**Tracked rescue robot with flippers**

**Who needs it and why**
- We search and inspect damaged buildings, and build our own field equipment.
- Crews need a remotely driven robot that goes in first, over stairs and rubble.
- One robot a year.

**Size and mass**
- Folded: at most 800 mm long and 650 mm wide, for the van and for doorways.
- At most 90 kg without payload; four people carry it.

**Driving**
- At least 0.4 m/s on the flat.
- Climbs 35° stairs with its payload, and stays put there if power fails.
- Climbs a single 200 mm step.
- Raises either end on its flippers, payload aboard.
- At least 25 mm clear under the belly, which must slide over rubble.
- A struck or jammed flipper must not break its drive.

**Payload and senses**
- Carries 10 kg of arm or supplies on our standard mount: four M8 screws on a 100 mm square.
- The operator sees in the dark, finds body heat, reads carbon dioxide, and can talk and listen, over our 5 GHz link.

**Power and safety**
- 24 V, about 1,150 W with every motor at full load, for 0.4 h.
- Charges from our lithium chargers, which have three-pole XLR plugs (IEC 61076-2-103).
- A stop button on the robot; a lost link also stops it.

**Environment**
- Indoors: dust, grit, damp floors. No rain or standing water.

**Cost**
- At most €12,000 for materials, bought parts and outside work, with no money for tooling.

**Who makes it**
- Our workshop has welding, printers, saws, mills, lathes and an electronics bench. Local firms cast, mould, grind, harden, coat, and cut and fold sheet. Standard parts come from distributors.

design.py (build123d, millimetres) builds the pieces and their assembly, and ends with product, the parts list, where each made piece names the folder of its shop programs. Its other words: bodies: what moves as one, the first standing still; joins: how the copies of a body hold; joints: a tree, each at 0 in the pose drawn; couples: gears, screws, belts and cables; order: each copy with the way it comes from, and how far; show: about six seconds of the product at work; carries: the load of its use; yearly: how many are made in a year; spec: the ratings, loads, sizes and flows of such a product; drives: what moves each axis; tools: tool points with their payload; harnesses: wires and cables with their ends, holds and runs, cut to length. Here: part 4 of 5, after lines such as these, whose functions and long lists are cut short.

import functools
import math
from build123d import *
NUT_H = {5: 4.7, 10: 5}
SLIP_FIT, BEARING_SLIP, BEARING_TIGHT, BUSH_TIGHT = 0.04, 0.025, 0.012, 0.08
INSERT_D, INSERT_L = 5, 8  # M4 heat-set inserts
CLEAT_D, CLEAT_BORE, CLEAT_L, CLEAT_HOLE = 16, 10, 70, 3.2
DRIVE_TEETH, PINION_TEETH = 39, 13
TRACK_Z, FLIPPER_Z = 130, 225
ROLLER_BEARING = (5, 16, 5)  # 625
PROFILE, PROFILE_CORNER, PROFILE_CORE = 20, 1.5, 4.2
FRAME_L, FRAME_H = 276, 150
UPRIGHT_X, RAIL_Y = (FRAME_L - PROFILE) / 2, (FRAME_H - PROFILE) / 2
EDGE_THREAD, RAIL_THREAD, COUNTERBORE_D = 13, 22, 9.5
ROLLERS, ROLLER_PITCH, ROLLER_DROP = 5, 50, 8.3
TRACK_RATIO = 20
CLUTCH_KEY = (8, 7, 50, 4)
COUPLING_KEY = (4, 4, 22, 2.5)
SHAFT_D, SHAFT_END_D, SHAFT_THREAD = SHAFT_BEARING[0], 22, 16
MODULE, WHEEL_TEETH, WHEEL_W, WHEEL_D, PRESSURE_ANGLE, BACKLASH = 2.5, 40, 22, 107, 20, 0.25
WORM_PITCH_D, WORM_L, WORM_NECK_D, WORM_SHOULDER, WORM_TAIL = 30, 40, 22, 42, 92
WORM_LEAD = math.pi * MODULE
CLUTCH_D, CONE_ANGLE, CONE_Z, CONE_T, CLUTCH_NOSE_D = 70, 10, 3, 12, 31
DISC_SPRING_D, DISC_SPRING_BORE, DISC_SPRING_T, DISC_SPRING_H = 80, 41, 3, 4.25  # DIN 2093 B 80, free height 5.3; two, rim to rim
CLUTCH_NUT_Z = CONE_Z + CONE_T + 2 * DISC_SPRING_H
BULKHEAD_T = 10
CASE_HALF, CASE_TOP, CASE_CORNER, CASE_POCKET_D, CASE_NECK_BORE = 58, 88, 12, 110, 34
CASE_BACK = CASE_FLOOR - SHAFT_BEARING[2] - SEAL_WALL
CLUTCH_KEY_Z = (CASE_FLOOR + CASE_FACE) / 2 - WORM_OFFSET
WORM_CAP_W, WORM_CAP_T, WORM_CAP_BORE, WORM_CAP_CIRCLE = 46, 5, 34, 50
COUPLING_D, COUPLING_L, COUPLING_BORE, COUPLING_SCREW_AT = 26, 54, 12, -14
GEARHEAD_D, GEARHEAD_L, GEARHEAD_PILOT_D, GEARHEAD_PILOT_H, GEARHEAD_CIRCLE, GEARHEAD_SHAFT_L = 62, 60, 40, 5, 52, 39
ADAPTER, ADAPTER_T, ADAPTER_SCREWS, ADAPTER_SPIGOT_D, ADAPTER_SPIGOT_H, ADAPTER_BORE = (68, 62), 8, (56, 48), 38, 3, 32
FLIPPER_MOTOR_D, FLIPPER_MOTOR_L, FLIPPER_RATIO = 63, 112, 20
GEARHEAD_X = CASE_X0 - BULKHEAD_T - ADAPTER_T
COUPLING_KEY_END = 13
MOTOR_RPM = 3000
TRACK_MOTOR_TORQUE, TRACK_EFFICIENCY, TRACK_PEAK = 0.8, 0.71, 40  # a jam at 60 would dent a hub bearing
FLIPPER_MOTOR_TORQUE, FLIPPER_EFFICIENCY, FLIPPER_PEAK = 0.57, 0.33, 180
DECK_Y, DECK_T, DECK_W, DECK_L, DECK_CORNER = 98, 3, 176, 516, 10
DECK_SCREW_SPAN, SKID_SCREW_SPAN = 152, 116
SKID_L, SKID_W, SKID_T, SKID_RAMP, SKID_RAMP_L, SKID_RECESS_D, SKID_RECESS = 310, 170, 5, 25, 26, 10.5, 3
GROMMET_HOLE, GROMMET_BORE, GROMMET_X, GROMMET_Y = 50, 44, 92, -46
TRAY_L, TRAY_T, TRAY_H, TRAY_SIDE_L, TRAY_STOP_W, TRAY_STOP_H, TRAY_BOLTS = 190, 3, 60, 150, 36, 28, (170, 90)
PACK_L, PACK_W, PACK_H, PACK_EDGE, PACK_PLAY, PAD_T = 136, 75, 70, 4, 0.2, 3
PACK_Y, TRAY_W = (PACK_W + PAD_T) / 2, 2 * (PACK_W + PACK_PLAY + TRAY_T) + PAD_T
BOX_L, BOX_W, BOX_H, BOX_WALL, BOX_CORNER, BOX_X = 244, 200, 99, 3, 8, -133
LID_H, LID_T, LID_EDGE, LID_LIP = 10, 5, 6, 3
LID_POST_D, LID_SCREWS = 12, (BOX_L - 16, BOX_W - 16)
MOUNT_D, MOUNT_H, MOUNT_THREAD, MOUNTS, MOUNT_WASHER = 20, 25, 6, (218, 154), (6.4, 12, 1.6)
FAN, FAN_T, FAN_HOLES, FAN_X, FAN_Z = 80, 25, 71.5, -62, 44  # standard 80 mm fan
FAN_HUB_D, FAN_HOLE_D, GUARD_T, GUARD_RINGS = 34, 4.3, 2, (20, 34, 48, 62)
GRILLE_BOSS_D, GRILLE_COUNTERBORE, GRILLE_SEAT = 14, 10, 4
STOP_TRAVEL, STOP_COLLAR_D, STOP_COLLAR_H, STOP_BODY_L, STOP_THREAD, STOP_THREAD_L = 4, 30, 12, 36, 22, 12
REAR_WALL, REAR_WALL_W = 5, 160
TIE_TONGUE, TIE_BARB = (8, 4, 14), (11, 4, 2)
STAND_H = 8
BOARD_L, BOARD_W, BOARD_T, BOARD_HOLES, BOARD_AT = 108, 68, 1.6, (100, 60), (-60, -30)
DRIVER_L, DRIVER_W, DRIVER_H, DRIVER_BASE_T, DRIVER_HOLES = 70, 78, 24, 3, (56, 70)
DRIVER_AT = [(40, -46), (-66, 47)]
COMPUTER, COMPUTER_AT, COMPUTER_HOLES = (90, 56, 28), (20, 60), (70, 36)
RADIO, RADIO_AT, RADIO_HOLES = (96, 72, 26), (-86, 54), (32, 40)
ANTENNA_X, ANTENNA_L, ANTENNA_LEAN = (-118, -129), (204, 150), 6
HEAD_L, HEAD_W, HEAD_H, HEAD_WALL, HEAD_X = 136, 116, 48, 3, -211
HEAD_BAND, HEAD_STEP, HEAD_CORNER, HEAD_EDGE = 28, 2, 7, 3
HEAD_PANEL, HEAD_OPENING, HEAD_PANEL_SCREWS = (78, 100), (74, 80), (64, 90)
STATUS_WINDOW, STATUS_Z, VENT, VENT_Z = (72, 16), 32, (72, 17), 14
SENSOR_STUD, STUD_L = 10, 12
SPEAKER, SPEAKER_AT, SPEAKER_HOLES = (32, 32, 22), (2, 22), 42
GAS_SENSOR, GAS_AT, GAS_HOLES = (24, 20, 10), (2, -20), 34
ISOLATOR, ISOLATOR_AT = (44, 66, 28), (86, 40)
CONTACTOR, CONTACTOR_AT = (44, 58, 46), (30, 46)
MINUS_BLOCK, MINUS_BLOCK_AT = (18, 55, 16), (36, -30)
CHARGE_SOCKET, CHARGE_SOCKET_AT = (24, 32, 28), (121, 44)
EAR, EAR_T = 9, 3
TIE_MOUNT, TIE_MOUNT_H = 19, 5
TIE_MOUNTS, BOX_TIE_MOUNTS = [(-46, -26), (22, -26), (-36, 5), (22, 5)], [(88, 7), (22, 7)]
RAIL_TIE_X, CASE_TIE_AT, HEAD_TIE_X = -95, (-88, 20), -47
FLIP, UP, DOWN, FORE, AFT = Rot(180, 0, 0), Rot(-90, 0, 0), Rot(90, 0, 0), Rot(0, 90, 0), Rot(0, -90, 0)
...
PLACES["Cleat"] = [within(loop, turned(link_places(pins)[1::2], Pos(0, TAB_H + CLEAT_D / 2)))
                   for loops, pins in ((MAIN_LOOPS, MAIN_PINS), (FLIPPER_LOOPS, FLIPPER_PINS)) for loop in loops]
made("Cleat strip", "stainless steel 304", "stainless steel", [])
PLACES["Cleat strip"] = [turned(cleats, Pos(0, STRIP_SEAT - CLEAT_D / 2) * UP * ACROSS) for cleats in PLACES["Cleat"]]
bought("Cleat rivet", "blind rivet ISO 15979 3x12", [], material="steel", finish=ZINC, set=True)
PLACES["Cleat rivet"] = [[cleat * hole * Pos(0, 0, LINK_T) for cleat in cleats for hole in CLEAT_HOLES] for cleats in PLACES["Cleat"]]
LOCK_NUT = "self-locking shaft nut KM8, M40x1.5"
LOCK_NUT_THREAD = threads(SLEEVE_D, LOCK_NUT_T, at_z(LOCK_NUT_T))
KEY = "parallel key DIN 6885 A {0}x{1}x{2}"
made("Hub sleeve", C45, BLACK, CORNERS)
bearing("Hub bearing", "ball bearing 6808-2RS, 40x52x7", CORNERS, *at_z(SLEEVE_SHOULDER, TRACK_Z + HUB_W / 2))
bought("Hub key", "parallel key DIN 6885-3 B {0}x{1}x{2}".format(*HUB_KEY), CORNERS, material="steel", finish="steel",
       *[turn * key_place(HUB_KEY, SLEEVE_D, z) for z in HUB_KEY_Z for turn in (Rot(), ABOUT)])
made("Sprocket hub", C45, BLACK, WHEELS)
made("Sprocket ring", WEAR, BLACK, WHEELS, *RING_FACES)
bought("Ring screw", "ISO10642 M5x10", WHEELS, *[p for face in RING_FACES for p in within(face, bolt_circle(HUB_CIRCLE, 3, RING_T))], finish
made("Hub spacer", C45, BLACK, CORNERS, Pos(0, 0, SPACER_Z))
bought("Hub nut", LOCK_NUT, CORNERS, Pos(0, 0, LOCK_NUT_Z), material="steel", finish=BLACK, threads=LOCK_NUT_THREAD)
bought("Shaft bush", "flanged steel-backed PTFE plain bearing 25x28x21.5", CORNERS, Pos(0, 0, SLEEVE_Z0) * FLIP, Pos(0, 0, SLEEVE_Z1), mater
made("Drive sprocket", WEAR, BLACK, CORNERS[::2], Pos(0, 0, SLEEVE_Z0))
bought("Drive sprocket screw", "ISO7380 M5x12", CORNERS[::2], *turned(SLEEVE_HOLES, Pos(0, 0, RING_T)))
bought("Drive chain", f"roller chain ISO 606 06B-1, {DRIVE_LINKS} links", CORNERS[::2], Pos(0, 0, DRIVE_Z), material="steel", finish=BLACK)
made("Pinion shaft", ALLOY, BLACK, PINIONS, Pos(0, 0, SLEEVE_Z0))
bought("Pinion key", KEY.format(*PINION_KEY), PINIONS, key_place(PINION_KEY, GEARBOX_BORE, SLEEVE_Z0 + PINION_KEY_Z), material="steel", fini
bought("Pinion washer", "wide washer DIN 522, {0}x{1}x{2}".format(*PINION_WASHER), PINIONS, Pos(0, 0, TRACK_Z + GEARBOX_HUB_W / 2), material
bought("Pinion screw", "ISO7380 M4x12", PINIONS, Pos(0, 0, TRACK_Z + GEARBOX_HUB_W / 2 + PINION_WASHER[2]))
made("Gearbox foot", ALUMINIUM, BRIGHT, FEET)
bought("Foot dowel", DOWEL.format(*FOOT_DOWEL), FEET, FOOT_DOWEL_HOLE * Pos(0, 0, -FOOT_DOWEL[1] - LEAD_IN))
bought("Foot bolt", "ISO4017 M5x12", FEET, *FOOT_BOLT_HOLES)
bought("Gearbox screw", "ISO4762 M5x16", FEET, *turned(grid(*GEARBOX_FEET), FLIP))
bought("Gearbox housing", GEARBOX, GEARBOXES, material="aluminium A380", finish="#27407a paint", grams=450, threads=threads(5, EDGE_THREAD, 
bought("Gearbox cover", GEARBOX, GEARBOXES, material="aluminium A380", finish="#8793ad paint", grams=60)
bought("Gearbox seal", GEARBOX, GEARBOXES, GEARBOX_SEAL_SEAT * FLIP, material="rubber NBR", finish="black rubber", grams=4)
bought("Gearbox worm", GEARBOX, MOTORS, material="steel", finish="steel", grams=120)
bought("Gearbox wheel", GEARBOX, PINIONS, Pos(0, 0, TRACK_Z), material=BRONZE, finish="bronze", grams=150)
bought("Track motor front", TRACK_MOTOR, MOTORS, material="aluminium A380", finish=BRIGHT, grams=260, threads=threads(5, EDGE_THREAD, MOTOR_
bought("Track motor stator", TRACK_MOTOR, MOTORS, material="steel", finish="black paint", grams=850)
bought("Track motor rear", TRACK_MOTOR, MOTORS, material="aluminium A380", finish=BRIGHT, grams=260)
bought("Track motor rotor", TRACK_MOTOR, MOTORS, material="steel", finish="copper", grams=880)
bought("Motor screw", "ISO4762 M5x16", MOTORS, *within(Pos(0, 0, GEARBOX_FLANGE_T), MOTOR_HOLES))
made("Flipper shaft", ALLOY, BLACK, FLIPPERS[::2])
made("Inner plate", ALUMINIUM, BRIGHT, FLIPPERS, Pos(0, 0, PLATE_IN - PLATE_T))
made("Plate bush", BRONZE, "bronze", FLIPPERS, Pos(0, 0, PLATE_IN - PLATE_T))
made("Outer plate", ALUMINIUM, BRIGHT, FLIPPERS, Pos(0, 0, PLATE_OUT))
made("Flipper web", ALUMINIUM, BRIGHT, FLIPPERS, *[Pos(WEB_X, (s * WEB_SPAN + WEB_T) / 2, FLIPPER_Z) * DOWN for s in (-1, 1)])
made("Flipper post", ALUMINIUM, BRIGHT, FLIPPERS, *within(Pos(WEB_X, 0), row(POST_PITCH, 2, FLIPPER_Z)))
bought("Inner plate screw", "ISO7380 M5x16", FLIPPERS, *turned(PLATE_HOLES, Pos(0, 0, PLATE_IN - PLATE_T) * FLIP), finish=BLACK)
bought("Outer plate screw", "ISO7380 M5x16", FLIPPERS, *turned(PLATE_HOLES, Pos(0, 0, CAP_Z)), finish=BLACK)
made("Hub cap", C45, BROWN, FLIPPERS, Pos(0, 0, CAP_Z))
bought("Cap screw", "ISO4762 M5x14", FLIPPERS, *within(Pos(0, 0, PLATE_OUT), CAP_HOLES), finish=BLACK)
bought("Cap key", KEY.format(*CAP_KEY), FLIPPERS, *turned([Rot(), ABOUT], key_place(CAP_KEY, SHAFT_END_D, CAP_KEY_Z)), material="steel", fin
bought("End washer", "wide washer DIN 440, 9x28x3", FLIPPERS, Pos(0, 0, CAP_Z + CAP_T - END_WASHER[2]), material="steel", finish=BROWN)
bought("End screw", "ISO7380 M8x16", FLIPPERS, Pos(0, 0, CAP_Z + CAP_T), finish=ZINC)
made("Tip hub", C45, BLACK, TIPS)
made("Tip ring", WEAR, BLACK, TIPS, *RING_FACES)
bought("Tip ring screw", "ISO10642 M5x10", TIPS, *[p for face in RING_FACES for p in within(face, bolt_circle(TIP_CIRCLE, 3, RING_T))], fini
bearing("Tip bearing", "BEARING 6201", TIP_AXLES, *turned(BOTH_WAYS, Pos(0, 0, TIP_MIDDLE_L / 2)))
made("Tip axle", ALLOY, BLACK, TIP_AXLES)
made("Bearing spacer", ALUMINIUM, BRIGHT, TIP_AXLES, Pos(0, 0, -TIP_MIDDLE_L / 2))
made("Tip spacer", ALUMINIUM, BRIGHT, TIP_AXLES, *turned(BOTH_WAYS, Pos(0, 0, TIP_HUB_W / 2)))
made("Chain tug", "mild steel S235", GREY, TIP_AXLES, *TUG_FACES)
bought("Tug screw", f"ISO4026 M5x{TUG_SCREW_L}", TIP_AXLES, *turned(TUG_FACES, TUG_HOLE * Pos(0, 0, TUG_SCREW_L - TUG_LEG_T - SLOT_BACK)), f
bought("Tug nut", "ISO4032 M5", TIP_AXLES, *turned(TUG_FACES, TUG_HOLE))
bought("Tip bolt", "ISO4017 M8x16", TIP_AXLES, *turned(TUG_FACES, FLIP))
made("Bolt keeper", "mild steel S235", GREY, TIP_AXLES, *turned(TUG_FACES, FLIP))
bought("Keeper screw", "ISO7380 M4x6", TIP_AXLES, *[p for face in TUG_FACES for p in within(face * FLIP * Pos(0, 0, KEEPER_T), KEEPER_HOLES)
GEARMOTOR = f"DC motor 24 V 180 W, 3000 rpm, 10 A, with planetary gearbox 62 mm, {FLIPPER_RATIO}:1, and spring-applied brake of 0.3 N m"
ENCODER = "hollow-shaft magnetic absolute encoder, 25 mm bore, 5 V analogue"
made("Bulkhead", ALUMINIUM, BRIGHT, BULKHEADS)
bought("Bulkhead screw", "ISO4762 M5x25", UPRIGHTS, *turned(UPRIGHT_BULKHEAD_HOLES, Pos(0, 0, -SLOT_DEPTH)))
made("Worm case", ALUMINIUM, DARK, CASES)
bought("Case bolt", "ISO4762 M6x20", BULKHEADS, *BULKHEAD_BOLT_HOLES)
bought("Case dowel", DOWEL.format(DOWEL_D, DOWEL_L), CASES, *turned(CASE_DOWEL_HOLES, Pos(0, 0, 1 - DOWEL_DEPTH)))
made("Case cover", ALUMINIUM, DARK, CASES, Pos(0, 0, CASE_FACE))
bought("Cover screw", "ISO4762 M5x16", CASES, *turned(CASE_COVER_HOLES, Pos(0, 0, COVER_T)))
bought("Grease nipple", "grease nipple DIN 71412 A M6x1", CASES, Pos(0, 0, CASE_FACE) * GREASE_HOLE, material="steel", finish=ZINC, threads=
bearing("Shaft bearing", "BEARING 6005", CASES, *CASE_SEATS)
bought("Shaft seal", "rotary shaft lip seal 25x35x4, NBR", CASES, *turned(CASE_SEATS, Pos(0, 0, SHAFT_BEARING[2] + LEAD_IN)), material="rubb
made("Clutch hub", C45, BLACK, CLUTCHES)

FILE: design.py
bought("Clutch key", KEY.format(*CLUTCH_KEY), FLIPPERS[::2], key_place(CLUTCH_KEY, SHAFT_D, CLUTCH_KEY_Z), material="steel", finish="steel")
# The throat takes a hob of the worm's own size, so the wheel is a gear maker's, ordered with its bore finished
bought("Worm wheel", f"throated worm wheel CuSn12Ni, module {MODULE}, {WHEEL_TEETH} teeth, for a one-start {WORM_PITCH_D} mm ZA worm, bored with two {CONE_ANGLE} degree cones", CASES,
       material=BRONZE, finish="bronze")
made("Pressure plate", C45, BLACK, CLUTCHES)

bought("Disc spring", "disc spring DIN 2093 B 80, 80x41x3, free height 5.3, 7.3 kN as fitted", CLUTCHES, *within(Pos(0, 0, CLUTCH_NUT_Z - DISC_SPRING_H), BOTH_WAYS),
       material="spring steel", finish=BLACK)
bought("Clutch nut", LOCK_NUT, CLUTCHES, Pos(0, 0, CLUTCH_NUT_Z), material="steel", finish=BLACK, threads=LOCK_NUT_THREAD)
made("Worm", ALLOY, "steel", WORMS)
bearing("Worm bearing", "angular contact ball bearing 7203 B-2RS, 17x40x12", WORMS, *turned(BOTH_WAYS, Pos(0, 0, WORM_SHOULDER)))
made("Worm cap", ALUMINIUM, DARK, WORMS, Pos(0, 0, CASE_HALF))
bought("Worm cap screw", "ISO4762 M4x12", CASES, *turned(CASE_CAP_HOLES, Pos(0, 0, WORM_CAP_T)))
COUPLING_AT = Pos(0, 0, -WORM_TAIL - 1)
made("Coupling", C45, BLACK, WORMS, COUPLING_AT)
bought("Coupling screw", "ISO4026 M5x6", WORMS, COUPLING_AT * COUPLING_HOLE * Pos(0, 0, -1 - SLIP_FIT / 2))
bought("Coupling key", KEY.format(*COUPLING_KEY), WORMS, material="steel", finish="steel",
       *[key_place(COUPLING_KEY, COUPLING_BORE, z) for z in (COUPLING_KEY_END - WORM_TAIL, GEARHEAD_X + GEARHEAD_SHAFT_L - COUPLING_KEY_END)])
bought("Gearhead housing", GEARMOTOR, GEARHEADS, material="steel", finish="steel", grams=700, threads=threads(5, EDGE_THREAD, bolt_circle(GEARHEAD_CIRCLE, 4, 0, 45)))
bought("Gearhead carrier", GEARMOTOR, GEARHEADS, material="steel", finish="steel", grams=500)
bought("Flipper motor stator", GEARMOTOR, GEARHEADS, material="steel", finish="black paint", grams=850)
bought("Flipper motor rotor", GEARMOTOR, GEARHEADS, material="steel", finish="copper", grams=650)
bought("Flipper brake", GEARMOTOR, GEARHEADS, material="steel", finish=ZINC, grams=120)
made("Motor adapter", ALUMINIUM, BRIGHT, BULKHEADS, ADAPTER_SEAT)
bought("Gearhead screw", "ISO10642 M5x16", BULKHEADS, *within(ADAPTER_SEAT, GEARHEAD_HOLES))
bought("Adapter screw", "ISO4762 M5x16", BULKHEADS, *within(ADAPTER_SEAT, grid(*ADAPTER_SCREWS, ADAPTER_T)))
bought("Angle encoder", ENCODER, CASES, Pos(0, 0, CASE_BACK) * FLIP, material="PA6", finish="black plastic", grams=35)
bought("Encoder ring", ENCODER, CASES, Pos(0, 0, CASE_BACK) * FLIP, material="PA6", finish="grey plastic", grams=20)
bought("Encoder screw", "ISO7380 M4x10", CASES, *turned(CASE_ENCODER_HOLES, Pos(0, 0, EAR_T)))

# Deck, supply and switchgear
FUSED_SWITCH = "two-pole fused changeover switch (run, off, charge) 48 V DC 63 A; fuses in each pole: 40 A main, 5 A auxiliary, 7.5 A charge"
made("Deck", SHEET, DARK, [DECK], Pos(0, 0, -DECK_T))
made("Deck bearer", ALUMINIUM, DARK, BEARERS)
bought("Bearer screw", "ISO10642 M5x20", BEARERS, *BEARER_HOLES)
bought("Deck screw", "ISO7380 M5x12", [DECK], *DECK_FRONT_HOLES, *DECK_REAR_HOLES)
bought("Grommet", "rubber grommet for a 50 mm hole", [DECK], *[Pos(s * GROMMET_X, s * GROMMET_Y, -DECK_T) for s in (1, -1)], material="rubber EPDM", finish="black rubber")
made("Battery tray", SHEET, BRIGHT, [TRAY], Pos(0, 0, -TRAY_T))
PLACES["Bolt spacer"].append(within(SKID, grid(*TRAY_BOLTS, SKID_T)))
bought("Tray screw", "ISO7380 M5x25", [SKID], *turned(grid(*TRAY_BOLTS, SKID_RECESS), FLIP))
bought("Tray nut", "ISO7040 M5", [TRAY], *grid(*TRAY_BOLTS))
made("Skid plate", SHEET, BRIGHT, [SKID])
bought("Skid screw", "ISO7380 M5x12", [SKID], *turned(grid(2 * UPRIGHT_X, SKID_SCREW_SPAN, SKID_RECESS), FLIP))
PACKS = [TRAY * Pos(0, s * PACK_Y) for s in (-1, 1)]
bought("Battery", "lithium-ion battery pack 7S4P 24 V 10 Ah, 50 A (80 A peak), with balancing protection board and its thermistor, and a lead with XT90 plug", PACKS, material="PVC", finish="#22262e plastic", grams=1450)
made("Battery pad", "rubber EPDM", "black rubber", [TRAY], Pos(0, PAD_T / 2, PACK_H / 2) * DOWN)
bought("Battery strap", "hook-and-loop webbing strap 25 mm", PACKS, material="fabric", finish="black fabric", grams=12)
bought("Isolator", FUSED_SWITCH, [DECK], Pos(*ISOLATOR_AT), material="PA6", finish="black plastic", grams=150)
bought("Isolator knob", FUSED_SWITCH, [DECK], Pos(*ISOLATOR_AT, ISOLATOR[2]), material="PA6", finish="#8c1c24 plastic", grams=12)
bought("Contactor", "two-pole DC contactor 63 A, coil 24 V 4 W", [DECK], Pos(*CONTACTOR_AT), material="PA6", finish="black plastic", grams=300)
bought("Minus block", "six-way commoned terminal block, 100 A", [DECK], Pos(*MINUS_BLOCK_AT), material="PA6", finish="black plastic", grams=45)
bought("Charge socket", "three-pole XLR charging socket 16 A in a surface box with screw terminals", [DECK], Pos(*CHARGE_SOCKET_AT), material="PA6", finish="black plastic", grams=30)
bought("Switchgear screw", "ISO7380 M3x6", [DECK], *turned(SWITCHGEAR_HOLES, Pos(0, 0, EAR_T)))

# White box
TAPPING = "TAPPING 2.9x9.5"
COOLING_FAN = "axial fan 80x80x25, 12 V 2 W"
STOP = "emergency stop switch 22 mm, latching, 40 mm mushroom"
WHITE, BLUE = "#f1efec plastic", "#2f56a6 plastic"
bought("Rubber mount", "rubber vibration mount 20x25, M6 female at both ends", [BOX], *grid(*MOUNTS, -MOUNT_H), material="rubber NR", finish="black rubber", grams=18,
       threads=threads(6, MOUNT_THREAD, [Pos(0, 0, MOUNT_H), FLIP]))
MOUNT_FACES = [BOX * Pos(0, 0, -MOUNT_H - DECK_T) * FLIP, BOX * Pos(0, 0, BOX_WALL)]
bought("Mount washer", "ISO7089 M6", MOUNT_FACES, *grid(*MOUNTS))
bought("Mount screw", "ISO7380 M6x10", MOUNT_FACES, *grid(*MOUNTS, MOUNT_WASHER[2]))
made("Electronics box", "PA12", WHITE, [BOX])
made("Box lid", "PA12", WHITE, [BOX], Pos(0, 0, BOX_H))
bought("Lid insert", f"INSERT M4x{INSERT_L}", [BOX], *grid(*LID_SCREWS, BOX_H))
bought("Lid screw", "ISO7380 M4x12", [BOX], *grid(*LID_SCREWS, BOX_H + LID_H / 2))
FAN_AT = FAN_FACE * Pos(0, 0, -BOX_WALL - GUARD_T) * FLIP
bought("Finger guard", "plastic finger guard 80x80", [BOX], FAN_AT * FLIP, material="ABS", finish="black plastic")
bought("Fan frame", COOLING_FAN, [BOX], FAN_AT, material="PBT-GF30", finish="black plastic", grams=55)
bought("Fan rotor", COOLING_FAN, [BOX], FAN_AT, material="PBT-GF30", finish="black plastic", grams=30)
bought("Filter mat", "polyester filter mat 10 mm thick, cut to fit the fan grille", [BOX], FAN_FACE, material="fabric", finish="black fabric")
made("Fan grille", "PA12", "#5f7fc6 plastic", [BOX], FAN_FACE)
bought("Fan screw", "TAPPING 4.8x19", [BOX], *within(FAN_FACE, grid(FAN_HOLES, FAN_HOLES, GRILLE_SEAT)))
made("Service cover", "PA12", "#d9262a plastic", [BOX], RED_FACE)
bought("Service screw", TAPPING, [BOX], *within(RED_FACE * Pos(0, 0, BOX_WALL), RED_HOLES))
made("Controller board", "FR4", "green plastic", [BOX], Pos(*BOARD_AT, BOX_WALL + STAND_H))
bought("Board screw", TAPPING, [BOX], *turned(BOARD_STANDS, Pos(0, 0, BOARD_T)))
bought("Motor driver", "dual DC motor driver 24 V 2x25 A (50 A peak) with heat sink, a current limit for each motor, serial and enable inputs, a ready output and a 24 V output fused at 1 A", [BOX],
       *[Pos(*at, BOX_WALL + STAND_H) for at in DRIVER_AT], material=EXTRUSION, finish="black paint", grams=130)
bought("Driver screw", TAPPING, [BOX], *turned(DRIVER_STANDS, Pos(0, 0, DRIVER_BASE_T)))
bought("Computer", "single-board computer in a finned case, 12 V 8 W, with inertial sensor and powered Ethernet port", [BOX], COMPUTER_FACE, material=EXTRUSION, finish="dark grey paint", grams=190,
       threads=threads(3, 6, turned(grid(*COMPUTER_HOLES), FLIP)))
bought("Computer screw", "ISO7380 M3x8", [BOX], *within(COMPUTER_FACE, turned(grid(*COMPUTER_HOLES, -BOX_WALL), FLIP)))
bought("Radio", "5 GHz wireless bridge, 12 V 5 W over Ethernet, two RP-SMA sockets", [BOX], RADIO_FACE, material="ASA", finish="light grey plastic", grams=160,
       threads=threads(3, 6, turned(grid(*RADIO_HOLES), FLIP)) + threads(SMA_D, -SMA_L, ANTENNA_SOCKETS, True, SMA_PITCH))
bought("Radio screw", "ISO7380 M3x8", [BOX], *within(RADIO_FACE, turned(grid(*RADIO_HOLES, -BOX_WALL), FLIP)))
for name, length, stud in zip(("Long antenna", "Short antenna"), ANTENNA_L, ANTENNA_SOCKETS):
    bought(name, f"5 GHz blade antenna {length} mm, RP-SMA", [BOX], RADIO_FACE * stud, material="ABS", finish="black plastic", threads=threads(SMA_D, -SMA_L - 1, at_z(0), pitch=SMA_PITCH))
bought("Stop switch", STOP, [BOX], STOP_FACE, material="PA6", finish="dark grey plastic", grams=15, threads=threads(STOP_THREAD, STOP_THREAD_L, at_z(0), True, 1))
bought("Stop contact block", "contact block 1 NC, 24 V 3 A, with M22x1 fixing ring", [BOX], STOP_FACE, material="PA6", finish="dark grey plastic", grams=20,
       threads=threads(STOP_THREAD, STOP_THREAD_L + 1 - REAR_WALL, at_z(-REAR_WALL), pitch=1))
bought("Stop button", STOP, [BOX], STOP_FACE, material="PA6", finish="#c0281e plastic", grams=12)

# Blue sensor head
STUD = threads(SENSOR_STUD, STUD_L, at_z(0), True)
made("Head shell", "PA12", BLUE, [HEAD])
bought("Head screw", TAPPING, [HEAD], *turned(HEAD_FEET, Pos(0, 0, HEAD_WALL)))
made("Head panel", "acrylic", "#1d2030 plastic", [HEAD], Pos(0, 0, HEAD_H - HEAD_STEP))
bought("Panel screw", TAPPING, [HEAD], *grid(*HEAD_PANEL_SCREWS, HEAD_H), finish=BLACK)
made("Status window", "acrylic", "white plastic", [HEAD], HEAD_SIDE * Pos(0, STATUS_Z))
made("Vent plate", "acrylic", "#2e2428 plastic", [HEAD], HEAD_SIDE * Pos(0, VENT_Z))
bought("Lamp", "LED lamp 12 V 1.5 W, 39 mm, on a hollow M10 stud", [HEAD], *LAMP_FACES, material=ALUMINIUM, finish="white plastic", grams=20, threads=STUD)
bought("Camera", "night-vision USB camera with microphone, 5 V 1 W, on a hollow M10 stud", [HEAD], CAMERA_FACE, material=ALUMINIUM, finish="black paint", grams=12, threads=STUD)
bought("Thermal camera", "thermal array camera 32x24, 5 V I2C, on a hollow M10 stud", [HEAD], THERMAL_FACE, material=ALUMINIUM, finish="black paint", grams=8, threads=STUD)
bought("Sensor nut", "thin nylon panel nut M10", [HEAD], *turned([*LAMP_FACES, CAMERA_FACE, THERMAL_FACE], Pos(0, 0, -HEAD_WALL) * Rot(180, 0, 90)),
       material="PA6", finish="black plastic", threads=threads(SENSOR_STUD, NUT_H[SENSOR_STUD], at_z(NUT_H[SENSOR_STUD])))
bought("Loudspeaker", "loudspeaker box 8 ohm 2 W", [HEAD], Pos(*SPEAKER_AT, HEAD_WALL + STAND_H), material="ABS", finish="black plastic", grams=25)
bought("Gas sensor", "carbon dioxide sensor module, 5 V I2C", [HEAD], Pos(*GAS_AT, HEAD_WALL + STAND_H), material="ABS", finish="grey plastic", grams=8)
bought("Sensor screw", TAPPING, [HEAD], *turned(HEAD_STANDS, Pos(0, 0, EAR_T)))

# Cable tie mounts
for name, stations, places in (("Tie mount", BULKHEADS, [Pos(*at, BULKHEAD_T) for at in TIE_MOUNTS]),
                               ("Rail tie mount", SIDES, [Pos(RAIL_TIE_X, PROFILE - FRAME_H / 2, TRACK_Z) * UP * ACROSS]),
                               ("Case tie mount", CASES, [Pos(*CASE_TIE_AT, CASE_BACK) * FLIP]),
                               ("Box tie mount", [BOX], [Pos(*at, BOX_WALL) for at in BOX_TIE_MOUNTS]),
                               ("Head tie mount", [HEAD], [Pos(HEAD_TIE_X, n * (TIE_MOUNT + 1), HEAD_H - HEAD_STEP - HEAD_WALL) * FLIP for n in (-1, 0, 1)])):
    bought(name, f"self-adhesive cable tie mount {TIE_MOUNT}x{TIE_MOUNT}", stations, *places, material="PA6", finish="black plastic")


def placed(name, piece=None):
    """All copies of a piece; a screw is drawn from its standard's name."""
    piece = piece or make_screw(PIECES[name]["bought"])
    return [place * piece for station in PLACES[name] for place in station]


def copies(names, station=0, pick=slice(None)):
    """The copies at a station of the pieces named (with commas between), each with its place."""
    found = []
    for name in names.split(", "):
        first = sum(map(len, PLACES[name][:station])) + 1
        found += [(f"{name}-{first + k}", place) for k, place in enumerate(PLACES[name][station])][pick]
    return found


def of(names, *stations, pick=slice(None)):
    return [copy for station in stations or [0] for copy, _ in copies(names, station, pick)]


def one(name, station=0, k=0):
    return of(name, station)[k]


def nth(k):
    return slice(k, k + 1)


def point(frame, *at):
    return [round(v, 3) for v in (frame * Pos(*at or (0, 0, 0))).position]


def way(frame, local=(0, 0, 1)):
    return [round(v, 6) + 0 for v in (frame * Pos(*local)).position - frame.position]


X, Y, Z, MINUS_X, MINUS_Z = (1, 0, 0), (0, 1, 0), (0, 0, 1), (-1, 0, 0), (0, 0, -1)

# Bodies, joints and gearing. Tracks run forward, and flippers rise, with positive values.
BODIES, JOINTS, COUPLES, DRIVES = {"chassis": of("Bulkhead", 0, 1)}, [], [], []
HUB_JOINTS = ["right tracks", "right rear hub", "left tracks", "left front hub"]


def joint(name, members, frame, on="chassis", **more):
    BODIES[name] = members
    JOINTS.append({"name": name, "type": "hinge", "on": on, "moves": name, "at": point(frame), "axis": way(frame), **more})


def driven(name, motor, ratio, torque, peak, **more):
    DRIVES.append({"joint": name, "by": motor, "rated": round(ratio * torque), "peak": peak, "speed": 6 * MOTOR_RPM / ratio, **more})


def chained(follows, followers, drive, drivers, chain):
    """One couple for each strand of a chain."""
    COUPLES.extend({"follows": follows, "drive": drive, "between": list(pair), "belt": chain} for pair in zip(followers, drivers))


for c, name in enumerate(HUB_JOINTS):
    chain_wheel = [] if c % 2 else of("Drive sprocket, Drive sprocket screw", c // 2)
    joint(name, of("Hub sleeve, Hub bearing inner, Hub key, Hub spacer, Hub nut, Shaft bush", c) + of("Sprocket hub, Sprocket ring, Ring screw", 2 * c, 2 * c + 1) + chain_wheel, WHEELS[2 * c], axis=Y)

for k, side in enumerate(SIDE_NAMES):
    tracks, pinion, rotor = HUB_JOINTS[2 * k], f"{side} pinion", f"{side} track rotor"
    joint(pinion, of("Pinion shaft, Pinion key, Pinion washer, Pinion screw, Gearbox wheel", k), GEARBOXES[k], axis=Y)
    joint(rotor, of("Track motor rotor, Gearbox worm", k), MOTORS[k])
    chained(HUB_JOINTS[2 * k + 1], of("Sprocket ring", 4 * k + 2), tracks, of("Sprocket ring", 4 * k), one("Main chain", k))
    chained(pinion, of("Pinion shaft", k), tracks, of("Drive sprocket", k), one("Drive chain", k))
    COUPLES.append({"follows": rotor, "drive": pinion, "ratio": TRACK_RATIO, "between": of("Gearbox worm, Gearbox wheel", k), "unit": True})
    driven(tracks, of("Track motor stator, Track motor rotor", k), TRACK_RATIO * DRIVE_TEETH / PINION_TEETH, TRACK_MOTOR_TORQUE * TRACK_EFFICIENCY, TRACK_PEAK, brake=True)
    for n in range(ROLLERS):
        joint(f"{side} roller {n + 1}", of("Roller outer", ROLLERS * k + n), ROLLER_AXES[ROLLERS * k + n] * Pos(0, 0, 1 + ROLLER_BEARING[2] / 2))
    for n, (ring, place) in enumerate(copies("Idler outer", k)):
        joint(f"{side} idler {n + 1}", [ring], place * Pos(0, 0, ROLLER_BEARING[2] / 2))

for k, (pair, corners) in enumerate(zip(PAIR_NAMES, PAIRS)):
    flippers, worm, rotor = f"{pair} flippers", f"{pair} worm", f"{pair} flipper rotor"
    joint(flippers, of("Flipper shaft, Shaft bearing inner, Clutch hub, Clutch key, Worm wheel, Pressure plate, Disc spring, Clutch nut, Encoder ring", k)
          + of("Inner plate, Plate bush, Outer plate, Flipper web, Flipper post, Inner plate screw, Outer plate screw, Hub cap, Cap screw, Cap key, End washer, End screw", *corners)
          + of("Tip bearing inner, Tip axle, Bearing spacer, Tip spacer, Chain tug, Tug screw, Tug nut, Tip bolt, Bolt keeper, Keeper screw, Flipper chain", *corners)
          + of("Cleat, Cleat strip, Cleat rivet", *[2 + c for c in corners]), CASES[k], range=[-180, 180])
    joint(worm, of("Worm, Worm bearing inner, Coupling, Coupling screw, Coupling key, Gearhead carrier", k), WORMS[k])
    joint(rotor, of("Flipper motor rotor", k), GEARHEADS[k] * Pos(0, 0, -GEARHEAD_L))
    COUPLES += [{"follows": worm, "drive": flippers, "ratio": WHEEL_TEETH, "between": of("Worm, Worm wheel", k)},
                {"follows": rotor, "drive": worm, "ratio": FLIPPER_RATIO, "between": of("Flipper motor rotor, Gearhead carrier", k), "unit": True}]
    driven(flippers, of("Flipper motor stator, Flipper motor rotor", k), FLIPPER_RATIO * WHEEL_TEETH, FLIPPER_MOTOR_TORQUE * FLIPPER_EFFICIENCY, FLIPPER_PEAK, brake=True)
    for c in corners:
        tip = f"{CORNER_NAMES[c]} tip"
        joint(tip, of("Tip hub, Tip ring, Tip ring screw, Tip bearing outer", c), TIPS[c], on=flippers, axis=Y)
        chained(tip, of("Tip ring", c), HUB_JOINTS[c], of("Sprocket ring", 2 * c + 1), one("Flipper chain", c))

joint("fan", of("Fan rotor"), BOX * FAN_AT * Pos(0, 0, FAN_T / 2))
joint("isolator", of("Isolator knob"), PLACES["Isolator knob"][0][0], range=[0, 90], holds_by=of("Isolator, Isolator knob"))
joint("stop button", of("Stop button"), BOX * STOP_FACE * Pos(0, 0, STOP_COLLAR_H), type="slide", range=[-STOP_TRAVEL, 0], holds_by=of("Stop switch, Stop button"))

# Joins
JOINS = []


def join(names, hosts, how, stations=1):
    for k in range(stations):
        JOINS.extend([copy, (of(hosts, k) * len(of(names, k)))[n], how] for n, copy in enumerate(of(names, k)))


join("Hub bearing outer", "Axle plate", "press", 4)
join("Shaft bush", "Hub sleeve", "press", 4)
join("Plate bush", "Inner plate", "press", 4)
join("Tip bearing outer", "Tip hub", "press", 4)
join("Shaft bearing outer", "Worm case, Case cover", "press", 2)
join("Shaft bearing inner, Encoder ring", "Flipper shaft", "glue", 2)  # medium retaining compound
join("Shaft seal", "Worm case, Case cover", "press", 2)
join("Worm bearing inner", "Worm", "glue", 2)  # medium retaining compound
join("Case dowel", "Worm case", "press", 2)
join("Axle dowel", "Upright", "press", 4)
join("Foot dowel", "Gearbox foot", "press", 2)
join("Tie mount", "Bulkhead", "glue", 2)
join("Case tie mount", "Worm case", "glue", 2)
join("Rail tie mount", "Rail", "glue", 2)
join("Box tie mount", "Electronics box", "glue")
join("Battery pad", "Battery", "glue")
join("Lid insert", "Electronics box", "press")  # knurled, and melted in

join("Status window, Vent plate, Head tie mount", "Head shell", "glue")
for k, chain in enumerate(of("Main chain", 0, 1) + of("Flipper chain", 0, 1, 2, 3)):
    cleats, strips = of("Cleat", k), of("Cleat strip", k)
    JOINS += [[rivet, held, "stake"] for n, rivet in enumerate(of("Cleat rivet", k)) for held in (chain, cleats[n // 2], strips[n // 2])]


# Order of assembly

def fit(names, station=0, local=Z, travel=50, pick=slice(None)):
    """Steps that bring copies in along an axis of their own; those that come the same way share a step."""
    steps = {}
    for copy, place in copies(names, station, pick):
        steps.setdefault(tuple(way(place, local)), []).append(copy)
    return [{"put": put, "from": list(heading), "travel": travel} for heading, put in steps.items()]


def start(names, station=0, pick=nth(0)):
    return [{"put": of(names, station, pick=pick)}]


def aside(name, steps, frame, local, travel):
    """A group that is built on the bench, and then brought in."""
    return [{"group": name, "steps": steps}, {"put": [f"@{name}"], "from": way(frame, local), "travel": travel}]


def rings(name):
    return f"{name} inner, {name} outer"


def wound(name, station):
    return [{"put": of(name, station), "in_place": "wound"}]


def sprocket_steps(w):
    steps = start("Sprocket hub", w) + fit("Sprocket ring", w) + fit("Ring screw", w)
    return aside(f"sprocket {w + 1}", steps, WHEELS[w], Z, 160)


def axle_plate_steps(c, n):
    steps = start("Axle plate", c, nth(n)) + fit(rings("Hub bearing"), c, (Z, MINUS_Z)[n], pick=nth(n))
    return aside(f"{CORNER_NAMES[c]} axle plate {n + 1}", steps, CORNERS[c], Z, 160)


def corner_steps(c):
    steps = start("Hub sleeve", c) + fit("Shaft bush", c)
    if c % 2 == 0:
        steps += fit("Drive sprocket", c // 2, MINUS_Z) + fit("Drive sprocket screw", c // 2)
    steps += axle_plate_steps(c, 0) + fit("Hub key", c, pick=slice(2)) + sprocket_steps(2 * c)
    return (fit("Axle dowel", c) + aside(f"{CORNER_NAMES[c]} corner", steps, CORNERS[c], MINUS_Z, 160) + fit("Bolt spacer", c) + axle_plate_steps(c, 1)
            + fit("Axle bolt", c) + fit("Axle nut", c, travel=12))


def track_drive_steps(k):
    steps = (start("Gearbox housing, Gearbox cover, Gearbox seal, Gearbox worm, Gearbox wheel", k)
             + fit("Track motor front, Track motor stator, Track motor rear, Track motor rotor", k, MINUS_Z) + fit("Motor screw", k, travel=20)
             + aside(f"{SIDE_NAMES[k]} pinion shaft", start("Pinion shaft", k) + fit("Pinion key", k), SIDES[k], MINUS_Z, 80)
             + fit("Pinion washer", k) + fit("Pinion screw", k))
    return aside(f"{SIDE_NAMES[k]} track drive", steps, SIDES[k], Y, 60) + fit("Gearbox screw", k)


def side_steps(k):
    """The side finds its place on the two flipper shafts before it is screwed to the bulkheads."""
    near, far = 2 * k, 2 * k + 1
    upper_rail = start("Rail", k, nth(1)) + fit("Upper rail nut", k, X, FRAME_L)
    steps = (start("Rail", k) + fit("Foot nut", k, X, FRAME_L) + fit("Guide nut", k, X, FRAME_L) + fit("Gearbox foot, Rail tie mount", k) + fit("Foot dowel, Foot bolt", k)
             + track_drive_steps(k) + fit("Frame shim", near, pick=nth(0)) + fit("Upright", near, X) + fit("Frame screw", near, pick=nth(0))
             + fit("Frame shim", near, MINUS_X, pick=nth(1)) + aside(f"{SIDE_NAMES[k]} upper rail", upper_rail, SIDES[k], Y, 50) + fit("Frame screw", near, pick=nth(1))
             + fit("Frame shim", far) + fit("Upright", far, X) + fit("Frame screw", far) + fit("Chain guide", k) + fit("Guide screw", k))
    for n in range(ROLLERS * k, ROLLERS * (k + 1)):
        steps += fit("Roller washer", n) + fit(rings("Roller"), n) + fit("Roller screw", n)
    steps += (fit("Chain shoe", k, Y) + fit("Shoe screw", k) + fit("Idler bracket", k) + fit("Bracket screw", k)
              + fit("Idler spacer", k, Y, pick=slice(0, 3, 2)) + fit(rings("Idler"), k, Y) + fit("Idler spacer", k, Y, pick=nth(1))
              + fit("Idler bolt", k) + fit("Idler nut", k) + corner_steps(near) + corner_steps(far))
    return aside(f"{SIDE_NAMES[k]} side", steps, SIDES[k], Z, 220) + fit("Bulkhead screw", near) + fit("Bulkhead screw", far)


def flipper_drive_steps(k):
    pair = PAIR_NAMES[k]
    worm_in = aside(f"{pair} worm shaft", start("Worm", k) + fit("Coupling key", k, pick=nth(0)), CASES[k], X, 160)
    worm_in[1].update(lead=WORM_LEAD, at=point(WORMS[k]))
    clutch = (start("Clutch hub", k) + fit("Worm wheel", k) + fit("Pressure plate", k)
              + fit("Disc spring", k, MINUS_Z, pick=nth(1)) + fit("Disc spring", k, pick=nth(0)) + fit("Clutch nut", k))
    shaft = start("Flipper shaft", k) + fit("Clutch key", k) + aside(f"{pair} clutch", clutch, CASES[k], MINUS_Z, 300)
    cover = start("Case cover", k) + fit(rings("Shaft bearing"), k, MINUS_Z, pick=nth(1)) + fit("Shaft seal", k, pick=nth(1))
    case = (start("Worm case", k) + fit("Case dowel", k) + fit(rings("Shaft bearing"), k, MINUS_Z, 80, nth(0)) + fit("Shaft seal", k, pick=nth(0))
            + fit(rings("Worm bearing"), k, MINUS_Z, 130, nth(1)) + aside(f"{pair} flipper shaft", shaft, CASES[k], Z, 300)
            + aside(f"{pair} case cover", cover, CASES[k], Z, 300) + fit("Cover screw, Grease nipple", k)
            + worm_in + fit(rings("Worm bearing"), k, pick=nth(0)) + fit("Worm cap", k) + fit("Worm cap screw", k)
            + fit("Angle encoder, Encoder ring", k, travel=220) + fit("Encoder screw, Case tie mount", k))
    gearmotor = (start("Gearhead housing, Gearhead carrier, Flipper motor stator, Flipper motor rotor, Flipper brake", k) + fit("Coupling key", k, pick=nth(1))
                 + fit("Coupling", k) + fit("Coupling screw", k) + fit("Motor adapter", k, MINUS_Z, 80) + fit("Gearhead screw", k))
    bearers = [step for n in range(k, len(BEARERS), 2) for step in fit("Deck bearer", n) + fit("Bearer screw", n)]
    return (start("Bulkhead", k) + fit("Tie mount", k) + aside(f"{pair} worm case", case, CASES[k], X, 80) + fit("Case bolt", k)
            + aside(f"{pair} gearmotor", gearmotor, CASES[k], MINUS_X, 80) + fit("Adapter screw", k) + bearers)


def flipper_steps(c):
    name = CORNER_NAMES[c]
    tip = (start("Tip hub", c) + fit("Tip ring", c) + fit("Tip ring screw", c) + fit(rings("Tip bearing"), c, pick=nth(1)) + fit("Bearing spacer", c)
           + fit(rings("Tip bearing"), c, pick=nth(0)) + fit("Tip axle", c, travel=80) + fit("Tip spacer", c))
    inner = (start("Inner plate", c) + fit("Plate bush", c, MINUS_Z) + fit("Flipper web", c, Y) + fit("Flipper post", c, travel=80)
             + fit("Inner plate screw", c) + aside(f"{name} tip idler", tip, FLIPPERS[c], Z, 100))
    outer = start("Outer plate", c) + fit("Hub cap", c) + fit("Cap screw", c)
    return (fit("Hub spacer", c, travel=150) + aside(f"{name} inner plate", inner, FLIPPERS[c], Z, 120) + fit("Hub key", c, pick=slice(2, 4))
            + sprocket_steps(2 * c + 1) + fit("Hub nut", c) + fit("Cap key", c) + aside(f"{name} outer plate", outer, FLIPPERS[c], Z, 50)
            + fit("Outer plate screw", c) + fit("End washer", c) + fit("End screw", c)
            + fit("Chain tug", c, MINUS_Z) + fit("Tip bolt", c) + fit("Tug screw", c) + fit("Tug nut", c)
            + fit("Bolt keeper", c, travel=15) + fit("Keeper screw", c, travel=15))


def cleat_steps(n):
    # The cleats are riveted to the open chain on the bench, and a connecting link then closes it round the sprockets
    return fit("Cleat", n, Y, 12) + fit("Cleat strip", n, MINUS_X, CLEAT_L) + fit("Cleat rivet", n, travel=12)


def deck_steps():
    steps = (start("Deck") + fit("Grommet") + fit("Rubber mount") + fit("Mount washer") + fit("Mount screw")
             + fit("Isolator, Isolator knob") + fit("Contactor, Minus block, Charge socket") + fit("Switchgear screw"))
    return aside("deck", steps, DECK, Z, 60)


def box_steps():
    walls = (start("Electronics box") + fit("Lid insert, Box tie mount", travel=BOX_H) + fit("Radio") + fit("Radio screw") + fit("Computer") + fit("Computer screw")
             + fit("Finger guard", local=MINUS_Z) + fit("Fan frame, Fan rotor") + fit("Filter mat") + fit("Fan grille") + fit("Fan screw") + fit("Stop switch, Stop button", travel=70) + fit("Stop contact block", local=MINUS_Z)
             + fit("Service cover") + fit("Service screw"))
    board = [{"put": of("Controller board"), "path": [[0, 0, STAND_H], [BOARD_L / 2, 0, 0], [0, 0, BOX_H]]}]
    return (aside("white box", walls, BOX, Z, 60) + fit("Mount washer", 1, travel=110) + fit("Mount screw", 1, travel=110) + board
            + fit("Board screw", travel=15) + fit("Motor driver", travel=110) + fit("Driver screw", travel=15))


def head_steps():
    nuts = [{"put": [nut], "path": [[-HEAD_L / 3, 0, 0], [-HEAD_L / 8, -place.position.Y / 2, 0], [0, 0, HEAD_H]]} for nut, place in copies("Sensor nut")]
    mounts = [{"put": of("Head tie mount"), "path": [[0, 0, -HEAD_WALL], [-HEAD_TIE_X, 0, 0], [0, 0, HEAD_H]]}]
    shell = (start("Head shell") + fit("Status window, Vent plate") + mounts + fit("Lamp, Camera, Thermal camera") + nuts
             + fit("Loudspeaker, Gas sensor") + fit("Sensor screw"))
    return aside("sensor head", shell, HEAD, Z, 60) + fit("Head screw") + fit("Head panel") + fit("Panel screw")


def battery_steps():
    tray = start("Battery tray") + fit("Battery", 0) + fit("Battery pad", local=Y, travel=PACK_H) + fit("Battery", 1, travel=PACK_H) + wound("Battery strap", 0) + wound("Battery strap", 1)
    belly = start("Skid plate") + fit("Tray screw") + fit("Bolt spacer", len(CORNERS)) + aside("batteries", tray, TRAY, Z, 50) + fit("Tray nut")
    return aside("belly", belly, SKID, MINUS_Z, 130) + fit("Skid screw", travel=15)


ORDER = flipper_drive_steps(0) + deck_steps() + aside("rear flipper drive", flipper_drive_steps(1), DECK, MINUS_Z, 200) + fit("Deck screw")
for k in range(2):
    ORDER += side_steps(k) + wound("Drive chain", k) + wound("Main chain", k) + cleat_steps(k)
for c in range(4):
    ORDER += flipper_steps(c) + wound("Flipper chain", c) + cleat_steps(2 + c)
ORDER += box_steps() + fit("Box lid") + fit("Lid screw") + head_steps() + fit("Short antenna") + fit("Long antenna") + battery_steps()

# Wiring. The controller board's sockets, with their nets from pin 1 on
BOARD_SOCKETS = {
    "J1": ("supply", ["AUX1", "AUX2", "GND"]),
    "J2": ("stop", ["STOP_FEED", "STOP"]),
    "J3": ("coil", ["STOP", "COIL"]),
    "J4": ("driver 1", ["GND", "SERIAL1", "ALIVE", "READY1", "BRAKE_FEED1"]),
    "J5": ("driver 2", ["GND", "SERIAL2", "ALIVE", "READY2", "BRAKE_FEED2"]),
    "J6": ("front encoders", ["BRAKE_FEED1", "BRAKES1", "+5V", "GND", "LEFT_A", "LEFT_B", "LEFT_HEAT", "+5V", "GND", "FRONT_ANGLE", "BRAKE_FEED1", "BRAKES1"]),
    "J7": ("rear encoders", ["BRAKE_FEED2", "BRAKES2", "+5V", "GND", "RIGHT_A", "RIGHT_B", "RIGHT_HEAT", "+5V", "GND", "REAR_ANGLE", "BRAKE_FEED2", "BRAKES2"]),
    "J8": ("fan", ["+12V", "GND"]),
    "J9": ("computer", ["+12V", "GND", "TXD", "RXD"]),
    "J10": ("head", ["+12V", "LAMPS", "+12V", "LAMPS", "+5V", "GND", "SDA", "SCL", "+5V", "GND", "SDA", "SCL"]),
}
TRACK_AMPS, FLIPPER_AMPS, AUX_AMPS, BRAKE_AMPS, COIL_AMPS = 13, 10, 1.2, 0.25, 0.2
PACK_AMPS, CHARGE_AMPS = TRACK_AMPS + FLIPPER_AMPS, 4
HARNESSES = []


def end(name, port, by, station=0, k=0, **more):
    copy, place = copies(name, station)[k]
    frame = place * port
    return {"on": copy, "by": by, "at": point(frame), "out": way(frame), "row": way(frame, X), **more}


def ferrules(name, port, k=0, pitch=TERMINAL_PITCH):
    return end(name, port, "ferrule", k=k, pitch=pitch)


def on_board(ref, **more):
    return {"board": one("Controller board"), "ref": ref, "keyed": f"tag: {BOARD_SOCKETS[ref][0]}", **more}


def tie(name, station, k, bundle_d):
    copy, place = copies(name, station)[k]
    return {"tie": copy, "at": point(place, 0, 0, TIE_MOUNT_H + bundle_d / 2), "along": way(place, X)}


def rim_tie(rim, bundle_d):
    """A tie round a tongue of the box."""
    return {"tie": one("Electronics box"), "at": point(BOX * rim, 0, -bundle_d / 2, REAR_WALL - TIE_TONGUE[2]), "along": way(BOX * rim)}


def breakout(x, y, z, along):
    return {"at": [x, y, z], "along": list(along)}


def from_board(ref, to, size, colours, amps, first=1):
    """Wires from a socket's pins, in turn, to the pins of another end."""
    nets = BOARD_SOCKETS[ref][1][first - 1:]
    return [[net, f"{ref}.{first + k}", f"{to}.{k + 1}", f"{size} {colour}", amps] for k, (net, colour) in enumerate(zip(nets, colours.split()))]


def harness(name, ends, runs, holds=None, after=of("Driver screw")[-1], **conductors):
    HARNESSES.append({"name": name, "after": after, "ends": ends, "holds": holds or {}, "runs": runs, **conductors})


def half_turned(k, run):
    """A run under the front of the deck, or its twin under the rear."""
    return [[-stop[0], -stop[1], stop[2]] if k and isinstance(stop, list) else stop for stop in run]


def motor_harness(k, fork, runs):
    """Each driver feeds the two motors whose leads come out under its grommet."""
    ends = {"track": end("Track motor rear", TRACK_MOTOR_LEAD, "lead", 1 - k, pitch=5), "track out": ferrules("Motor driver", DRIVER_TRACK, k),
            "flipper": end("Flipper motor stator", FLIPPER_MOTOR_LEAD, "lead", 1 - k, pitch=5), "flipper out": ferrules("Motor driver", DRIVER_FLIPPER, k)}
    holds = {"rail": tie("Rail tie mount", 1 - k, 0, 9.4), "tie 1": tie("Tie mount", k, 0, 9.4), "tie 2": tie("Tie mount", k, 1, 9.4),
             "join": breakout(*half_turned(k, [[84, -55, 192]])[0], Z), "fork": fork}
    below = [["track", 80, [93, 170, 76], "rail", 95, "tie 1", 75, "tie 2", 145, [104, -52, 95], [86, -58, 150], "join"], ["flipper", 56, "join"]]
    wires = [[f"{name.upper()}_{pole}", f"{motor}.{pin}", f"{motor} out.{pin}", f"AWG12 silicone {colour}", amps]
             for name, motor, amps in ((SIDE_NAMES[1 - k], "track", TRACK_AMPS), (PAIR_NAMES[1 - k], "flipper", FLIPPER_AMPS))
             for pin, pole, colour in ((1, "MA", "red"), (2, "MB", "black"))]
    harness(f"{PAIR_NAMES[k].title()} motors", ends, [half_turned(k, run) for run in below] + runs, holds, wires=wires)


def encoder_harness(k, ref, rim, riser, trunk):
    """The brakes of one driver's two motors, the track motor's encoder and thermistor, and the angle encoder of the nearer flippers."""
    nets = BOARD_SOCKETS[ref][1]
    ends = {"track": end("Track motor rear", TRACK_MOTOR_PORT, "JST XH 7", 1 - k), "angle": end("Angle encoder", ANGLE_PORT, "JST XH 3", k),
            "brake": end("Flipper brake", BRAKE_PORT, "JST XH 2", 1 - k), ref: on_board(ref)}
    holds = {"case": tie("Case tie mount", k, 0, 4.2), "tie 1": tie("Tie mount", k, 2, 6.4), "tie 2": tie("Tie mount", k, 3, 8.8), "rim": rim_tie(rim, 9), "riser": riser}
    below = [["track", 56, "tie 1", 59, "tie 2"], ["angle", 61, "case", 160, [128, 81, 126], [99, 52, 122], "tie 2"], ["brake", 90, [74, -40, 134], [100, -50, 138], "riser"]]
    cables = [{"kind": f"{len(colours)}x0.14 screened cable", "d": d, "from": ref, "to": to,
               "cores": [[nets[first + n - 1], str(first + n), str(pin + n), colour, 0.02] for n, colour in enumerate(colours)]}
              for to, d, first, pin, colours in (("track", 4.7, 3, 3, ["brown", "white", "green", "yellow", "grey"]), ("angle", 4, 8, 1, ["brown", "white", "green"]))]
    brakes = from_board(ref, "track", "AWG24", "orange blue", BRAKE_AMPS) + from_board(ref, "brake", "AWG24", "orange blue", BRAKE_AMPS, 11)
    harness(f"{PAIR_NAMES[k].title()} encoders", ends, [*[half_turned(k, run) for run in below], {"via": trunk, "cover": "ties"}], holds, cables=cables, wires=brakes)


def supply_harness(k, fork, runs):
    ends = {"plus": ferrules("Contactor", CONTACTOR_OUTS[k]), "minus": ferrules("Minus block", MINUS_OUTS[k]), "driver": ferrules("Motor driver", DRIVER_SUPPLY, k)}
    harness(f"Driver {k + 1} supply", ends, runs, {"fork": fork},
            wires=[[f"DRIVE{k + 1}", "plus.1", "driver.1", "AWG10 silicone red", PACK_AMPS], ["GND", "minus.1", "driver.2", "AWG10 silicone black", PACK_AMPS]])


def pack_harnesses(k, at, lead, feed):
    """A pack's own lead comes up through the front grommet, and is plugged in above the deck."""
    pack = f"Pack {k + 1}"
    plug = {"by": "XT90", "at": at, "row": list(Y), "keyed": f"tag: {pack.lower()}"}

    def poles(plus, minus):
        return [[f"PACK{k + 1}", "plug.1", plus, "AWG10 silicone red", PACK_AMPS], ["GND", "plug.2", minus, "AWG10 silicone black", PACK_AMPS]]

    harness(f"{pack} feed", {"plug": {**plug, "out": list(Z), "mates": f"{pack} lead.plug"}, "plus": ferrules("Isolator", ISOLATOR_INS[k]),
                             "minus": ferrules("Minus block", MINUS_INS[k])}, feed, wires=poles("plus.1", "minus.1"))
    harness(f"{pack} lead", {"plug": {**plug, "out": list(MINUS_Z), "mates": f"{pack} feed.plug"}, "pack": end("Battery", PACK_PORT * ACROSS, "lead", k, pitch=6)},
            [lead], after=of("Skid screw")[-1], wires=poles("pack.1", "pack.2"))


motor_harness(0, rim_tie(WINDOW_TIES[0], 11.4), [["join", 180, [84, -56, 235], [48, -62, 282], "fork", 51, "track out"], ["fork", 76, "flipper out"]])
motor_harness(1, rim_tie(FLOOR_TIES[0], 11.4), [["join", 55, "fork", 90, [-112, 50, 254], "track out"], ["fork", 80, "flipper out"]])
encoder_harness(0, "J6", WINDOW_TIES[1], breakout(107, -56, 172, Z), ["tie 2", 79, "riser", 215, [106, -50, 222], [50, -44, 285], "rim", 155, [-105, -42, 300], "J6"])
encoder_harness(1, "J7", FLOOR_TIES[1], breakout(-107, 56, 172, Z), ["tie 2", 79, "riser", 85, "rim", 155, [-92, 25, 270], [-125, 13, 306], "J7"])
supply_harness(0, breakout(-8, -44, 260, MINUS_X), [["plus", 125, [38, 8, 285], [20, -35, 266], "fork"], ["minus", 61, "fork"], ["fork", 47, "driver"]])
supply_harness(1, rim_tie(WINDOW_TIES[2], 11), [["plus", 59, "fork"], ["minus", 120, [32, -5, 262], "fork"], ["fork", 150, [-95, 47, 276], "driver"]])
harness("Contactor feed", {"isolator": ferrules("Isolator", ISOLATOR_OUT), "contactor": ferrules("Contactor", CONTACTOR_IN)}, [["isolator", 90, [52, 65, 280], "contactor"]],
        wires=[[f"FUSED{n}", f"isolator.{n}", f"contactor.{3 - n}", "AWG10 silicone red", PACK_AMPS] for n in (1, 2)])
harness("Controller supply", {"plus": ferrules("Isolator", ISOLATOR_AUX), "minus": ferrules("Minus block", MINUS_AUX), "coil": end("Contactor", COIL_PORT, "JST XH 2"),
                              "J1": on_board("J1"), "J3": on_board("J3")},
        holds={"tie 1": tie("Box tie mount", 0, 0, 5), "tie 2": tie("Box tie mount", 0, 1, 5)},
        runs=[["plus", 215, [82, 52, 272], [36, 44, 298], [-5, 14, 258], "tie 1"], ["minus", 105, [20, 2, 252], [-12, 6, 248], "tie 1"], ["coil", 80, [-20, 35, 250], "tie 1"],
              ["tie 1", 70, "tie 2", 70, [-136, 0, 274], "J1"], ["tie 2", 90, [-134, -8, 280], "J3"]],
        wires=[*[[f"AUX{n}", f"plus.{n}", f"J1.{n}", "AWG18 silicone red", AUX_AMPS] for n in (1, 2)], ["GND", "minus.1", "J1.3", "AWG18 silicone black", AUX_AMPS + 4 * BRAKE_AMPS],
               *from_board("J3", "coil", "AWG22", "orange blue", COIL_AMPS)])
for k, (ref, *over) in enumerate((["J4", 75, [-138, -61, 290]], ["J5", 80, [-210, 14, 288]])):
    harness(f"Driver {k + 1} command", {ref: on_board(ref), "driver": end("Motor driver", DRIVER_PORT, "JST XH 5", k=k)},
            [{"via": [ref, *over, "driver"], "cover": "twisted"}], wires=from_board(ref, "driver", "AWG24", "black yellow white green orange", 2 * BRAKE_AMPS))
harness("Fan", {"J8": on_board("J8"), "fan": end("Fan frame", FAN_LEAD, "lead")}, [["J8", 90, [-160, -60, 298], [-142, -68, 300], "fan"]],
        wires=from_board("J8", "fan", "AWG24", "red black", 0.17))
harness("Stop", {"J2": on_board("J2"), "stop": ferrules("Stop contact block", STOP_TERMINALS)}, [["J2", 70, [-193, -48, 288], "stop"]],
        wires=from_board("J2", "stop", "AWG22", "red orange", COIL_AMPS))
harness("Computer", {"J9": on_board("J9"), "computer": end("Computer", COMPUTER_POWER, "JST XH 4")}, [{"via": ["J9", 110, [-184, 35, 283], "computer"], "cover": "twisted"}],
        wires=from_board("J9", "computer", "AWG22", "red black yellow green", 1.2))
harness("Ethernet", {"computer": end("Computer", COMPUTER_LAN, "RJ45"), "radio": end("Radio", RADIO_LAN, "RJ45")},
        [["computer", 360, [-45, 14, 314], [-12, 16, 315], [22, 65, 304], [-20, 113, 290], "radio"]],
        cables=[{"kind": "white Cat6 patch cable", "d": 5, "from": "computer", "to": "radio", "amps": 0.4}])

IN_HEAD = {"after": of("Head screw")[-1]}
harness("Head", {"J10": on_board("J10"), "lamp 1": end("Lamp", STUD_PORT, "JST PH 2", **IN_HEAD), "lamp 2": end("Lamp", STUD_PORT, "JST PH 2", k=1, **IN_HEAD),
                 "thermal": end("Thermal camera", STUD_PORT, "JST SH 4", **IN_HEAD), "gas": end("Gas sensor", GAS_PORT, "JST XH 4", **IN_HEAD)},
        holds={"rim": rim_tie(REAR_TIES[2], 4.6), "tie": tie("Head tie mount", 0, 0, 3.6), "fork": breakout(-192, -10, 369, X)},
        runs=[{"via": ["J10", 60, "rim", 175, [-316, -6, 330], [-280, -13, 369], "tie"], "cover": "ties"}, ["tie", 72, "fork", 42, "thermal"],
              ["tie", 78, [-222, -45, 362], "gas"], ["fork", 50, "lamp 1"], ["fork", 62, "lamp 2"]],
        wires=[*from_board("J10", "lamp 1", "AWG26", "red orange", 0.13), *from_board("J10", "lamp 2", "AWG26", "red orange", 0.13, 3),
               *from_board("J10", "thermal", "AWG28", "red black orange brown", 0.03, 5), *from_board("J10", "gas", "AWG28", "red black orange brown", 0.05, 9)])
harness("Camera", {"computer": end("Computer", COMPUTER_USB, "USB-A"), "camera": end("Camera", STUD_PORT, "JST SH 4", **IN_HEAD)},
        [["computer", 110, "rim", 135, [-303, 4, 340], [-280, 1, 370], "tie", 104, "camera"]], {"rim": rim_tie(REAR_TIES[0], 3.2), "tie": tie("Head tie mount", 0, 1, 3.2)},
        cables=[{"kind": "USB cable", "d": 3, "from": "computer", "to": "camera", "amps": 0.2}])
harness("Loudspeaker", {"computer": end("Computer", COMPUTER_AUDIO, "JST XH 2"), "speaker": end("Loudspeaker", SPEAKER_PORT, "JST XH 2", **IN_HEAD)},
        [{"via": ["computer", 115, "rim", 185, [-322, 15, 334], [-280, 13, 369], "tie", 36, "speaker"], "cover": "twisted"}], {"rim": rim_tie(REAR_TIES[1], 3.2), "tie": tie("Head tie mount", 0, 2, 3)},
        wires=[[f"AUDIO_{pole}", f"computer.{pin}", f"speaker.{pin}", f"AWG24 {colour}", 0.5] for pin, pole, colour in ((1, "P", "red"), (2, "N", "black"))])

# The packs go in last, and are charged where they lie
pack_harnesses(0, [84, -30, 245], ["pack", 165, [90, -50, 115], [85, -33, 195], "plug"], [["plug", 100, [78, -8, 290], "plus"], ["plug", 110, [58, -36, 288], "minus"]])
pack_harnesses(1, [102, -30, 245], ["pack", 175, [95, -8, 118], [98, -33, 195], "plug"], [["plug", 105, [92, -8, 292], "plus"], ["plug", 150, [66, -28, 302], "minus"]])
